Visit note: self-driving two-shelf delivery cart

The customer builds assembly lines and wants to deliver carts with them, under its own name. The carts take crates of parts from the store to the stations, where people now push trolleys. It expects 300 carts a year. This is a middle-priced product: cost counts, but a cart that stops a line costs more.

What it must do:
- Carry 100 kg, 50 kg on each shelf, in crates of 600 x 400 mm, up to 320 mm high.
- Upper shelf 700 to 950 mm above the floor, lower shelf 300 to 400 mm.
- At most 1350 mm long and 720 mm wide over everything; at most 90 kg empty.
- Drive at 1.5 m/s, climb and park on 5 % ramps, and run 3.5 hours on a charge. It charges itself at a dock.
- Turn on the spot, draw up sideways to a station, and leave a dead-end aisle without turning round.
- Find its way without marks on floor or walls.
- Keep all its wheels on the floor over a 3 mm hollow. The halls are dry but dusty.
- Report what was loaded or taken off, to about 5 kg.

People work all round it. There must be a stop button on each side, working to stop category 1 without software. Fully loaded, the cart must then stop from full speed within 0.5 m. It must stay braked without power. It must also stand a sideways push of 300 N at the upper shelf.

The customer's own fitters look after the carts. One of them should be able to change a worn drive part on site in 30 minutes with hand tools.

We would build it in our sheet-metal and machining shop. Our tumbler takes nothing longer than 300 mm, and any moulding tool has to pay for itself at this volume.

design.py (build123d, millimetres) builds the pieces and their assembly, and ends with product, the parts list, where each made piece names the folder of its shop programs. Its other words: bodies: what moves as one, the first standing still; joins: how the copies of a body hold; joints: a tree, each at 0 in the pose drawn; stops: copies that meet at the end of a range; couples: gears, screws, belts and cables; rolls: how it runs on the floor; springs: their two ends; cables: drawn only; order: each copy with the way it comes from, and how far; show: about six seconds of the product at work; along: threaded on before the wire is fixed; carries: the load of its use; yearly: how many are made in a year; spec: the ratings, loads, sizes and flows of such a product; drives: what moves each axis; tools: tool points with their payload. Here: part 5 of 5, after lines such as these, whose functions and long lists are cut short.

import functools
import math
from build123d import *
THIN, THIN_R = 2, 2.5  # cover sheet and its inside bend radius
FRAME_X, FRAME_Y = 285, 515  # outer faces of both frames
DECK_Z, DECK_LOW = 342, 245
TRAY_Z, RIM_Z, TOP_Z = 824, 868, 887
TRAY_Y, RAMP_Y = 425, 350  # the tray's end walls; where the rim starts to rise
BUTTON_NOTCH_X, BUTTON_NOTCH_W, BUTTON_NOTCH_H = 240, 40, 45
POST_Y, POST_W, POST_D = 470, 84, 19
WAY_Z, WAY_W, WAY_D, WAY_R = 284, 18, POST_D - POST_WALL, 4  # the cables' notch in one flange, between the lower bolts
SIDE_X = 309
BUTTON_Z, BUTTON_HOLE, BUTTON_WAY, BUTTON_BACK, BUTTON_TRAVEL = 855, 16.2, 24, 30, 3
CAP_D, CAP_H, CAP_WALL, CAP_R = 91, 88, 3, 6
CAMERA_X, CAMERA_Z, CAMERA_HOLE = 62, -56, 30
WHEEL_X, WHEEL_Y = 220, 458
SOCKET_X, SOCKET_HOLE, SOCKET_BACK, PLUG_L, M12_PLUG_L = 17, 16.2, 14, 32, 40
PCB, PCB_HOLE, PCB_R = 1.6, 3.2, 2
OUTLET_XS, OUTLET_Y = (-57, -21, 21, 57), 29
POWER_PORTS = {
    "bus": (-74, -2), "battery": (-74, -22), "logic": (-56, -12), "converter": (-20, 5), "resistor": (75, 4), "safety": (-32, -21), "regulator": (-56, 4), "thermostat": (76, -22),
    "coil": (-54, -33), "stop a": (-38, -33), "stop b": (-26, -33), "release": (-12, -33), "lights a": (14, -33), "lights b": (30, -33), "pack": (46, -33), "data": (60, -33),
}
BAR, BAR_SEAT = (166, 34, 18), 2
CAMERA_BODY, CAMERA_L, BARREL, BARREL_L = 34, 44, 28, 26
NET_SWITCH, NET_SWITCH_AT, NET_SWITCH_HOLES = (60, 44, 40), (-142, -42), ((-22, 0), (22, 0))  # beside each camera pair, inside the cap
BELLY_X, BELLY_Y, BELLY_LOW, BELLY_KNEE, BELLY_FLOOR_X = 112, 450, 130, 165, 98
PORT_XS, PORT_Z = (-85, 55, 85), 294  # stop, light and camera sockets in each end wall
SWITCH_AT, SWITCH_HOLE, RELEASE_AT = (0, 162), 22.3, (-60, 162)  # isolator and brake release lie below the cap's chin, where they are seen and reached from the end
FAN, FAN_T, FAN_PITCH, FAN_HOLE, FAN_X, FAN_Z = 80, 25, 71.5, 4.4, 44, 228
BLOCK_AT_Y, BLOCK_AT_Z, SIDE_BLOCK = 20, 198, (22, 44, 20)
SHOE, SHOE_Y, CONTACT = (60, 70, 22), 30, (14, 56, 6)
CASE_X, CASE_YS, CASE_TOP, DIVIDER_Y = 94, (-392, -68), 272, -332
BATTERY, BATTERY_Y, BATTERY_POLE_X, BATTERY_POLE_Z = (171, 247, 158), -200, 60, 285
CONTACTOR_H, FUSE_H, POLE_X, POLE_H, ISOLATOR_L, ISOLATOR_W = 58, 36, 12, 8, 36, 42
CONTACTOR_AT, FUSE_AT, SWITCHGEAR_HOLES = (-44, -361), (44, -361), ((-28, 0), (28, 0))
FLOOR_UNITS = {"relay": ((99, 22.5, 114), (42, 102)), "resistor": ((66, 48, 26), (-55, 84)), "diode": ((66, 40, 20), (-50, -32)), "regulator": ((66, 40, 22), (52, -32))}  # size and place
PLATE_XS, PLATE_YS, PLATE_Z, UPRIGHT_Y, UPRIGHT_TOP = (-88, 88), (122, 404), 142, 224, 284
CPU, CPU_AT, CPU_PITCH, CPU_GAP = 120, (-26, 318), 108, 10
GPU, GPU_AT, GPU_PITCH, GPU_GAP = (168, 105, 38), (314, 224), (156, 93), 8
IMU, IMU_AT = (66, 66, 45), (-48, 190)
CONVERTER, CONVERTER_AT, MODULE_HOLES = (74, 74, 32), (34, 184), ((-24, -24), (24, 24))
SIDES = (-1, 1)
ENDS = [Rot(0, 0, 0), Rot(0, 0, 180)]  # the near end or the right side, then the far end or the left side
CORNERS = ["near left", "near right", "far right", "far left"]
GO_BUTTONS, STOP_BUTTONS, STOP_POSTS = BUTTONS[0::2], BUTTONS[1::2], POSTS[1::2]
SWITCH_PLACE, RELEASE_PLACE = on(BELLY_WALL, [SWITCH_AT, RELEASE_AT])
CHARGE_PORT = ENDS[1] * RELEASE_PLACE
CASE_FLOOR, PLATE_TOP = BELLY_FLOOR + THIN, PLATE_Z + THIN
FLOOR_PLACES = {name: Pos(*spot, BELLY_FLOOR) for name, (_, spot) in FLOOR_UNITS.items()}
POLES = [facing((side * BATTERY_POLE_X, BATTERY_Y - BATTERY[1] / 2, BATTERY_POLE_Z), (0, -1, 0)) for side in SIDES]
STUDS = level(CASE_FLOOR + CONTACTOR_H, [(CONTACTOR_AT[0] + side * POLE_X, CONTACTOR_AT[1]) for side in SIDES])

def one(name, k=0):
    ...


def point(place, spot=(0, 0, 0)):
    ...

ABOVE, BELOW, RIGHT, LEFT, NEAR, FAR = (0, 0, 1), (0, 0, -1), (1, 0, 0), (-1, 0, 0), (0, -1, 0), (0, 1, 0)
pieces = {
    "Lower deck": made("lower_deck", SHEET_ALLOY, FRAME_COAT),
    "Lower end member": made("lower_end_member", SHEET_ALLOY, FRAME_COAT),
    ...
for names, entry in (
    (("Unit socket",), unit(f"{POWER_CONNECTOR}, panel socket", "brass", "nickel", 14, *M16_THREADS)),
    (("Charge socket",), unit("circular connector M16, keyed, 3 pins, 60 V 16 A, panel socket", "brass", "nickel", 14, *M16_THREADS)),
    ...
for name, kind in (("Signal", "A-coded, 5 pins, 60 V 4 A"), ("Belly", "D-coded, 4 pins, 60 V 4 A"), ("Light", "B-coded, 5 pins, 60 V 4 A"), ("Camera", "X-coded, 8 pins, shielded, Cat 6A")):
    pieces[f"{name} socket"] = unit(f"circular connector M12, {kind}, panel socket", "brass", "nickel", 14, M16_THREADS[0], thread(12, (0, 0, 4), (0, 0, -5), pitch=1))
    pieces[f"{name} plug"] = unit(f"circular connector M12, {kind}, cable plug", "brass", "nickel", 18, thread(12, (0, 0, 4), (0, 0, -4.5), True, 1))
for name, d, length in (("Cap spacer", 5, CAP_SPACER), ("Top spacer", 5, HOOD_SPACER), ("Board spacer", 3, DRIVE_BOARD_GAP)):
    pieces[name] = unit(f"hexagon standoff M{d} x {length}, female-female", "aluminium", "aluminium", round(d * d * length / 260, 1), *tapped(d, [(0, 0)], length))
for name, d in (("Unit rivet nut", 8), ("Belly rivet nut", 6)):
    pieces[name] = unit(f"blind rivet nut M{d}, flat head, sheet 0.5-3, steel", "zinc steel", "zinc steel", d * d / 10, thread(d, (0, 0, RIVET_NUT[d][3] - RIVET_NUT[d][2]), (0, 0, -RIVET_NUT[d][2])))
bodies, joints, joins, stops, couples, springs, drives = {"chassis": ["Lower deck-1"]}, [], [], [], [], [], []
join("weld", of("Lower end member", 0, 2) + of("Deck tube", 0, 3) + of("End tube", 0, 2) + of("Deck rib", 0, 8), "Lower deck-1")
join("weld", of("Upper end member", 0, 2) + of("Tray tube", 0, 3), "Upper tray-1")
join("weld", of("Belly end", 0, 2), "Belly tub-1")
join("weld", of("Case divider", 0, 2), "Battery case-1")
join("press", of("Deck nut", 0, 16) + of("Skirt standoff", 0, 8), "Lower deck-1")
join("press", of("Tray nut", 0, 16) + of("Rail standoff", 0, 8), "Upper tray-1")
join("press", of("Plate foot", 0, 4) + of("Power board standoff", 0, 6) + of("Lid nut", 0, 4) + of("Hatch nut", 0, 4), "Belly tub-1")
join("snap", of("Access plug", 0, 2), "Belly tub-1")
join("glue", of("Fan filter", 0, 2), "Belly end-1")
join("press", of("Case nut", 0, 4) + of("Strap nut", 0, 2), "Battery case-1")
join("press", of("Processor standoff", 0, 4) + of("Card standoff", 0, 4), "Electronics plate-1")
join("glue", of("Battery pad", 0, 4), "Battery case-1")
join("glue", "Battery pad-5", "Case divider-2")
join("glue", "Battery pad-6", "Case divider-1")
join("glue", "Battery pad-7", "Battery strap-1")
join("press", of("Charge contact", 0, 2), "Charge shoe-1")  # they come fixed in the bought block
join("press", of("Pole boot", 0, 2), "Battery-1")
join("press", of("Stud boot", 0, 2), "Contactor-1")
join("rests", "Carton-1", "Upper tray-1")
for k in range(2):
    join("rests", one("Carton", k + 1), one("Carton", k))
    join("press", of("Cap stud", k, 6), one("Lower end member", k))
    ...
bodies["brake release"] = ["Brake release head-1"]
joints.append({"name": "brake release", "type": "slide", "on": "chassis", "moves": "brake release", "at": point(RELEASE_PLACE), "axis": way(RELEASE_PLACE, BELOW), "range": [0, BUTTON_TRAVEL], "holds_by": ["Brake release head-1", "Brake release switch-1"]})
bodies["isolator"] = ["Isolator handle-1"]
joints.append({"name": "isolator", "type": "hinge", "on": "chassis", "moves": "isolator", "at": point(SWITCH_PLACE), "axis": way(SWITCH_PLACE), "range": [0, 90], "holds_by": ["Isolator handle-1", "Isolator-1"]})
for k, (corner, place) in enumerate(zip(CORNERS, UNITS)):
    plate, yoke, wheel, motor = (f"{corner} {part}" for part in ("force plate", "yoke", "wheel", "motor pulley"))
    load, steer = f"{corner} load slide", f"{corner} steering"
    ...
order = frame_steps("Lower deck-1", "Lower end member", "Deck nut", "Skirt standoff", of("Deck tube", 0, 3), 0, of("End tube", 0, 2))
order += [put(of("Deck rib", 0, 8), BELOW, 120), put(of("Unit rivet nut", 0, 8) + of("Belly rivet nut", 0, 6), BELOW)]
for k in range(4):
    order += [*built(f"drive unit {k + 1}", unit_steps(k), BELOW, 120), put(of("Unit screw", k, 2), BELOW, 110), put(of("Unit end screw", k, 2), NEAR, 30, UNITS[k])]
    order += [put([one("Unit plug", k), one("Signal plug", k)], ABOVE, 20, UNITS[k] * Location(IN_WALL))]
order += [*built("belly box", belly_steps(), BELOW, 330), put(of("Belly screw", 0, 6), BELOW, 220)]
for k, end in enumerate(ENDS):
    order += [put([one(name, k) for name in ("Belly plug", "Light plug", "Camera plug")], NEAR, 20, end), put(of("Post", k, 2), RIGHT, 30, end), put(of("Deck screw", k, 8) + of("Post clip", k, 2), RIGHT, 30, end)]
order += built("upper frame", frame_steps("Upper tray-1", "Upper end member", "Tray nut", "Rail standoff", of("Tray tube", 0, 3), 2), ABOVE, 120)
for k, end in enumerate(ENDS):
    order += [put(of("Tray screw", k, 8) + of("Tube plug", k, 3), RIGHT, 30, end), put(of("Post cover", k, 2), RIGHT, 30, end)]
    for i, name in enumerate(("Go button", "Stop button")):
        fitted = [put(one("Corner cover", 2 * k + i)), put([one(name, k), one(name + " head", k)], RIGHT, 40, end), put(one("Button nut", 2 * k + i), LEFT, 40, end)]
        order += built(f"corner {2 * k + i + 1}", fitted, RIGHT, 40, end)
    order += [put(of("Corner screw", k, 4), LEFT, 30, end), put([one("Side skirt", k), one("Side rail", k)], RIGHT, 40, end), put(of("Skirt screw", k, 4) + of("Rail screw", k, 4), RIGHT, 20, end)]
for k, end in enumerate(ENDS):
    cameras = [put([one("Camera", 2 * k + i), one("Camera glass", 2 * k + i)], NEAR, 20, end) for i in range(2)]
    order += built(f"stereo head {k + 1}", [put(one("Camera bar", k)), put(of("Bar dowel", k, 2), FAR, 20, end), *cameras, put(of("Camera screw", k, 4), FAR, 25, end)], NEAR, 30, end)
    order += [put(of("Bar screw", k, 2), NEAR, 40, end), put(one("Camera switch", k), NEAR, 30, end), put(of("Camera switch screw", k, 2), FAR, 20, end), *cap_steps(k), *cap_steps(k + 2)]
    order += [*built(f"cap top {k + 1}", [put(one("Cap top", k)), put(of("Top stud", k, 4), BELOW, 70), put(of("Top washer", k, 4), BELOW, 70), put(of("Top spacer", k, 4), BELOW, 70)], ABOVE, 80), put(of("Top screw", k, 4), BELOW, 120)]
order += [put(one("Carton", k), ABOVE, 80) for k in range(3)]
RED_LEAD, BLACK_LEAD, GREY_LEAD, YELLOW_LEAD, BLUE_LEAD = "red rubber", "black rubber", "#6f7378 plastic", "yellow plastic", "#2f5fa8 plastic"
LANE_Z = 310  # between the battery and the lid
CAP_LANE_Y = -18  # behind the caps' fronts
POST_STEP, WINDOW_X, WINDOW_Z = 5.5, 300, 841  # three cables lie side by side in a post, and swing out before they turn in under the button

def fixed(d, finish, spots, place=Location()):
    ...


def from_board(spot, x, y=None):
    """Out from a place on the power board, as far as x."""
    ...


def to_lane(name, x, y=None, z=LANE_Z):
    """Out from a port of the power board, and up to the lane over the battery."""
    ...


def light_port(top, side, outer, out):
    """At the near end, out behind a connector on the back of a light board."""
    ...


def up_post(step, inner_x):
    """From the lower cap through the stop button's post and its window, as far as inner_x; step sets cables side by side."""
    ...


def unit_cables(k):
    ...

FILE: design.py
def end_cables(end):
    lane, plug_y = CAP_LANE_Y - FRAME_Y, -BELLY_Y - M12_PLUG_L
    stop_x, light_x, camera_x = PORT_XS
    eye_y, eye_z, button_x = -FRAME_Y - BAR[2] - 12, TOP_Z + CAMERA_Z, SIDE_X - BUTTON_BACK
    notch_z, over_z = TOP_Z - BUTTON_NOTCH_H + 8, eye_z + CAMERA_BODY / 2 + 10
    switch_in, switch_out = (NET_SWITCH_AT[0] + side * NET_SWITCH[0] / 2 for side in SIDES)

    def light(top, side, outer):
        return [light_port(top, side, outer, out) for out in (0, 19)]

    return [
        fixed(4, YELLOW_LEAD, [(stop_x, plug_y, PORT_Z), (stop_x, lane, PORT_Z), (-170, lane, WAY_Z - POST_STEP), *up_post(1, -222),
                               (-222, POST_STEP - POST_Y, BUTTON_Z + 16), (-245, -POST_Y, BUTTON_Z + 16), (-265, -POST_Y, BUTTON_Z), (-button_x, -POST_Y, BUTTON_Z)], end),
        fixed(6, BLUE_LEAD, [(camera_x, plug_y, PORT_Z), (camera_x, lane - 8, PORT_Z), (-150, lane - 8, WAY_Z + 3), (-200, lane, WAY_Z), *up_post(0, -232),
                             (-232, lane, notch_z), (switch_in, lane, WINDOW_Z)], end),
        fixed(5, BLUE_LEAD, [(switch_out, eye_y, eye_z), (-CAMERA_X - CAMERA_BODY / 2, eye_y, eye_z)], end),
        fixed(5, BLUE_LEAD, [(switch_out, eye_y, over_z), (-20, eye_y, over_z), (15, eye_y, eye_z), (CAMERA_X - CAMERA_BODY / 2, eye_y, eye_z)], end),
        fixed(3, GREY_LEAD, [(side * (CAMERA_X - CAMERA_BODY / 2), eye_y - 18, eye_z) for side in SIDES], end),
        fixed(4, GREY_LEAD, [(light_x, plug_y, PORT_Z), (light_x, -505, PORT_Z), (light_x, eye_y - 6, PORT_Z + 11), (195, eye_y, PORT_Z + 6), *light(DECK_Z, 1, False)[::-1]], end),
        fixed(4, GREY_LEAD, [*light(DECK_Z, 1, True), (215, lane + 6, PORT_Z + 12), (-195, lane + 6, PORT_Z + 12), *light(DECK_Z, -1, False)[::-1]], end),
        fixed(4, GREY_LEAD, [*light(DECK_Z, -1, True), (-252, lane + 9, WAY_Z + 8), *up_post(-1, -252), (-252, lane + 12, notch_z), *light(TOP_Z, -1, True)[::-1]], end),
        fixed(4, GREY_LEAD, [*light(TOP_Z, -1, False), (-200, lane, TOP_Z - 14), (200, lane, TOP_Z - 14), *light(TOP_Z, 1, False)[::-1]], end),
        fixed(3, GREY_LEAD, [*light(TOP_Z, 1, True), (BUTTON_NOTCH_X, lane + 4, BUTTON_Z), (BUTTON_NOTCH_X, -POST_Y, BUTTON_Z), (button_x, -POST_Y, BUTTON_Z)], end),
    ]


def floor_top(name, x=0, y=0):
    return point(FLOOR_PLACES[name], (x, y, FLOOR_UNITS[name][0][2]))


def over(spot, z):
    """Straight down from z to a terminal."""
    return [(*spot[:2], z), spot]


def battery_cables():
    (minus, plus), (bus, feed) = ([point(place, (0, 0, POLE_H)) for place in places] for places in (POLES, STUDS))
    fuse_in, fuse_out, fuse_charge = ((FUSE_AT[0] + x, FUSE_AT[1] + y, CASE_FLOOR + FUSE_H) for x, y in ((POLE_X, -4), (-POLE_X, -4), (0, 10)))
    switch_in, switch_out, switch_logic = ((SWITCH_AT[0] + x, y - BELLY_Y, SWITCH_AT[1] + ISOLATOR_W / 2) for x, y in ((POLE_X, 28), (-POLE_X, 28), (-POLE_X, 12)))
    coil, hop = (CONTACTOR_AT[0], CONTACTOR_AT[1] + 14, CASE_FLOOR + CONTACTOR_H), CASE_TOP + 20
    shoe, inlet, release = (0, SHOE_Y, BELLY_LOW), point(CHARGE_PORT, (0, 0, -SOCKET_BACK)), point(RELEASE_PLACE, (0, 0, -BUTTON_BACK))
    ground = from_board(POWER_PORTS["battery"], -86)[1]
    return [
        fixed(7, RED_LEAD, [plus, (plus[0], fuse_in[1], plus[2]), fuse_in]),
        fixed(7, RED_LEAD, [*over(fuse_out, hop)[::-1], *over(switch_in, hop)]),
        fixed(7, RED_LEAD, [*over(switch_out, hop)[::-1], *over(feed, hop)]),
        fixed(7, RED_LEAD, [*from_board(POWER_PORTS["bus"], -54), (-54, -54, LANE_Z), (-44, -300, LANE_Z), (-44, bus[1], LANE_Z), *over(bus, 230)]),
        fixed(7, BLACK_LEAD, [*to_lane("battery", -64, -59, 302), (-104, -150, 302), (-104, -365, 302), (minus[0], -365, minus[2]), minus]),
        fixed(7, RED_LEAD, [*to_lane("logic", -34, -46), *over(switch_logic, LANE_Z)]),
        fixed(4, GREY_LEAD, [*to_lane("coil", -44, -17), (-32, -300, LANE_Z), (-32, coil[1], LANE_Z), *over(coil, 250)]),
        fixed(3, GREY_LEAD, [*to_lane("pack", -14, None, BATTERY_POLE_Z), (-14, BATTERY_Y + BATTERY[1] / 2, BATTERY_POLE_Z)]),
        fixed(4, GREY_LEAD, [*to_lane("release", -71), (-71, -340, LANE_Z), (release[0], -404, LANE_Z), (release[0], -404, release[2]), release]),
        fixed(6, YELLOW_LEAD, [*from_board(POWER_PORTS["safety"], 6), point(FLOOR_PLACES["relay"], (-36, -FLOOR_UNITS["relay"][0][1] / 2, 104))]),
        fixed(5, RED_LEAD, [*from_board(POWER_PORTS["resistor"], -30), *over(floor_top("resistor", 25, 19), 200)]),
        fixed(3, YELLOW_LEAD, [*from_board(POWER_PORTS["thermostat"], -60), floor_top("resistor", -5, 20)]),
        fixed(5, RED_LEAD, [*from_board(POWER_PORTS["regulator"], 74, -40), floor_top("regulator", 22, -8)]),
        fixed(6, RED_LEAD, [*over(shoe, 180)[::-1], *over(floor_top("diode", 22, 12), 180)]),
        fixed(5, RED_LEAD, [inlet, (inlet[0], 415, inlet[2]), (78, 370, 158), (78, 150, 158), (101, 120, 180), (101, 44, 180), (-50, 44, 180), *over(floor_top("diode", 0, 12), 180)]),
        fixed(5, RED_LEAD, [*over(floor_top("diode", 22, -12), 190)[::-1], (20, -50, LANE_Z), (20, -280, LANE_Z), *over(fuse_charge, LANE_Z)]),
        fixed(5, BLACK_LEAD, [*over(floor_top("diode", -22, -12), 175)[::-1], (*ground[:2], 215), (*ground[:2], ground[2] - 6)]),
    ]


def belly_cables():
    socket_y, board_z, converter_z = BELLY_Y - SOCKET_BACK, PLATE_Z + CPU_GAP + PCB, PLATE_TOP + 12
    ports_y, header_y, gpu_x = CPU_AT[1] - CPU / 2 + 9, CPU_AT[1] + CPU / 2 - 8, PLATE_XS[1] - GPU_GAP - GPU[2]
    converter_ys = [CONVERTER_AT[1] + side * CONVERTER[1] / 2 for side in SIDES]

    def to_wall(lane_x, x, end):
        return [(lane_x, end * (socket_y - 85), LANE_Z), (x, end * (socket_y - 25), PORT_Z), (x, end * socket_y, PORT_Z)]

    def to_processor(x, z=LANE_Z):
        return over((x, ports_y, board_z + 15), z)

    leads = [
        fixed(4, YELLOW_LEAD, [*to_lane("stop a", -77), *to_wall(-86, PORT_XS[0], -1)]),
        fixed(4, YELLOW_LEAD, [*from_board(POWER_PORTS["stop b"], -13), (-13, 130, 235), (-13, 200, LANE_Z), *to_wall(70, -PORT_XS[0], 1)]),
        fixed(4, GREY_LEAD, [*to_lane("lights a", -30, 36), (-6, -300, LANE_Z), *to_wall(20, PORT_XS[1], -1)]),
        fixed(4, GREY_LEAD, [*to_lane("lights b", -50, 62), *to_wall(-50, -PORT_XS[1], 1)]),
        fixed(6, BLUE_LEAD, [*to_processor(6, 292)[::-1], (75, 0, LANE_Z), *to_wall(75, PORT_XS[2], -1)]),
        fixed(6, BLUE_LEAD, [*to_processor(-62)[::-1], *to_wall(-75, -PORT_XS[2], 1)]),
        fixed(3, GREY_LEAD, [*from_board(POWER_PORTS["data"], -48), (-48, 140, 215), *to_processor(-48, 215)]),
        fixed(5, RED_LEAD, [*from_board(POWER_PORTS["converter"], 16), (16, 80, 258), *over((16, converter_ys[0] + 10, PLATE_TOP + CONVERTER[2]), 258)]),
        fixed(4, RED_LEAD, [(10, converter_ys[1], converter_z), (10, 240, converter_z), (-8, 236, 205), *to_processor(-8, 205)]),
        fixed(4, RED_LEAD, [(28, converter_ys[1], converter_z), (28, 240, converter_z), (20, 240, 260), (gpu_x - 20, 262, 268), (gpu_x, 262, 268)]),
        fixed(2, BLACK_LEAD, [(24, GPU_AT[0], board_z), (24, GPU_AT[0], 185), (gpu_x, GPU_AT[0], 185)]),
        fixed(3, GREY_LEAD, [(IMU_AT[0] + 12, IMU_AT[1] - IMU[1] / 2 - 7, PLATE_TOP + 24), (IMU_AT[0] + 12, 136, PLATE_TOP + 24), (IMU_AT[0] + 12, 136, 200), *to_processor(IMU_AT[0] + 12, 200)]),
        fixed(3, BLACK_LEAD, [(-SWITCH_AT[0], BELLY_Y - 12, SWITCH_AT[1]), (-SWITCH_AT[0], 400, SWITCH_AT[1]), *over((-SWITCH_AT[0], header_y, board_z), 172)]),
    ]
    for side, lane_x in zip(SIDES, (42, 50)):
        fan = (side * FAN_X + 25, BELLY_Y - THIN - FAN_T, FAN_Z - 35)
        leads.append(fixed(4, BLACK_LEAD, [fan, (fan[0], 407, fan[2]), (lane_x, 407, converter_z + 4), (lane_x, converter_ys[1], converter_z + 4)]))
    for x, side, end in zip(OUTLET_XS, (-1, 1, 1, -1), (-1, -1, 1, 1)):
        turn_x, y = 45 + 13 * side, end * BLOCK_AT_Y
        leads.append(fixed(8, BLACK_LEAD, [*from_board((x, OUTLET_Y), turn_x), (turn_x, y, BLOCK_AT_Z), (side * BELLY_X, y, BLOCK_AT_Z)]))
    return leads


# Rails
#   battery  25.6 V 100 A: LiFePO4 pack, 100 A main fuse, isolator; 16 mm2 leads. All eight motors at their peak, brakes and logic take 84 A
#   bus      25.6 V 100 A: from the isolator through the contactor to the power board, then a 20 A fuse for each drive unit (19 A peak); 2.5 mm2 pairs, 25 A and 30 A plugs
#   chopper  from 31 V a comparator switches in the 1.5 ohm brake resistor (640 W) behind its own 15 A fuse, so that the motors brake with a full or cut-off pack too.
#            If it conducts under 30 V the power board opens the contactor in 50 ms; without software, the resistor's thermostat opens a stop channel, and its thermal fuse the branch
#   logic    25.6 V 15 A: from the isolator by a 16 mm2 lead to the power board, with fuses for converter (10 A), rail regulator (5 A), lights (2 A) and the drive boards' logic (2 A)
#   24 V     3 A from the rail regulator, whatever the pack's 20 to 31 V: safety relay, contactor coil, precharge and brakes take 2.4 A
#   brake    24 V 2 A: through a switch on the power board, which pulses it down to half at 1 kHz once the brakes have lifted, and then through both instant contacts of the safety relay
#   charge   29.2 V 10 A: from the shoe, or from the charge socket when the cart is stranded, through an ideal diode each (0.4 W) and the 20 A fuse to the battery's side of the isolator
#            so the isolator leaves everything dead on the dock too, and the pack charges with the cart off; the power board turns the converter off for it
#   12 V     20 A from the converter: processor 45 W, graphics card 75 W, two fans (2 W each), and through the processor two switches and four cameras (2 W each) and the inertial unit
#   5 V and 3.3 V, 1 A: regulators on each drive board, for its controller, Hall sensors, encoder and load cell; likewise on the power board
# Each drive unit has a power cable (M16) and a signal cable (M12 A: CAN, logic, brake and return) from an outlet block, and on its drive board:
#   hub motor, 4.5 A rated and 13 A peak: half bridges U1 to U3, two phase current sensors and three Hall inputs, by the 6 mm lead through two clips, the clamp, the drum and the grommet
#   its brake, 0.5 A: straight from the brake rail, by two cores of the same lead, with a 33 V clamp that lets the springs close it in 30 ms
#     when that rail falls the controller brakes by the motor too, and 0.8 s later a buffer inhibits all six bridges
#   steering motor, 2.4 A rated and 6 A peak: half bridges U4 to U6, two phase current sensors and three Hall inputs, by its 5 mm lead; with no trail, the tyre's grip keeps the angle
#   each Hall input has a 2k2 pull-up to 3.3 V and 10 nF to ground
#   encoder reader: SPI, 2.5 mm lead; load cell: HX711, 3 mm lead
# Each end has three cables from the belly box, through the lower cap and up the stop button's post:
#   stop button (M12 D), two NC contacts: in series with the other end's, they are the safety relay's two channels. It opens the brake rail in 20 ms and the contactor after 0.6 s
#     (stop category 1), without software, and closes again only on a go button, with the contactor's mirror contact closed
#   lights (M12 B): one chain through four light boards, red and white switched on the power board; its fifth core reads the go button
#   cameras (M12 X): GigE with PoE from the processor to the switch in the cap, and a patch lead from there to each camera (620 Mbit/s together); a 3 mm lead triggers both at once
# The brake release switch lifts no brake by itself: it opens the contactor's coil and hands the brake rail's switch to the go buttons.
#   The cart can then be pushed only while a go button is held, and both stop buttons still drop the brakes
# The processor speaks CAN at 500 kbit/s to the pack, the power board and the drive boards, a short star with 60 ohm at its middle; inertial unit and antenna plug into it
cables = [lead for k in range(4) for lead in unit_cables(k)] + [lead for end in ENDS for lead in end_cables(end)] + battery_cables() + belly_cables()


def steered(*angles):
    return {f"{corner} steering": angle for corner, angle in zip(CORNERS, angles)}


SPIN = round(math.degrees(math.atan2(WHEEL_Y, WHEEL_X)))  # every axle points at the middle of the cart

product = {
    "name": "Autonomous two-shelf delivery cart",
    "yearly": 300,
    "pieces": pieces,
    "bodies": bodies,
    "joins": joins,
    "joints": joints,
    "stops": stops,
    "couples": couples,
    "springs": springs,
    "drives": drives,
    "rolls": {"along": FAR, "wheels": [[f"{corner} wheel", one("Tyre", k)] for k, corner in enumerate(CORNERS)]},
    "tools": [{"on": "Upper tray-1", "at": [0, 0, TRAY_Z], "payload_kg": 50}, {"on": "Lower deck-1", "at": [0, 0, DECK_Z], "payload_kg": 50}],
    "carries": [{"on": ["Upper tray-1"], "newtons": 500}, {"on": ["Lower deck-1"], "newtons": 500}],
    "cables": cables,
    "order": order,
    "show": [
        {"light": True, "seconds": 0.4},
        {"move": {"roll": 600}, "seconds": 1.5},
        {"move": steered(90, 90, 90, 90), "seconds": 0.8},
        {"move": steered(-90, -90, -90, -90), "seconds": 1.2},
        {"move": steered(SPIN, -SPIN, SPIN, -SPIN), "seconds": 0.9},
        {"move": steered(0, 0, 0, 0), "seconds": 0.6},
        {"move": {"roll": 0}, "seconds": 1.5},
    ],
    "spec": {
        "size": [2 * (FRAME_Y + CAP_D), 2 * SIDE_X, None], "grams": 72000, "volts": 25.6, "watts": 250, "run_hours": 3.5,
        "loads": [
            {"on": "Upper tray-1", "newtons": 300, "way": RIGHT, "at": [-FRAME_X, -TRAY_Y, RIM_Z]},  # a push from the side
            {"on": "Stop button-1", "newtons": 300, "way": LEFT, "at": point(STOP_BUTTONS[0])},  # a blow with the palm
        ],
    },
}
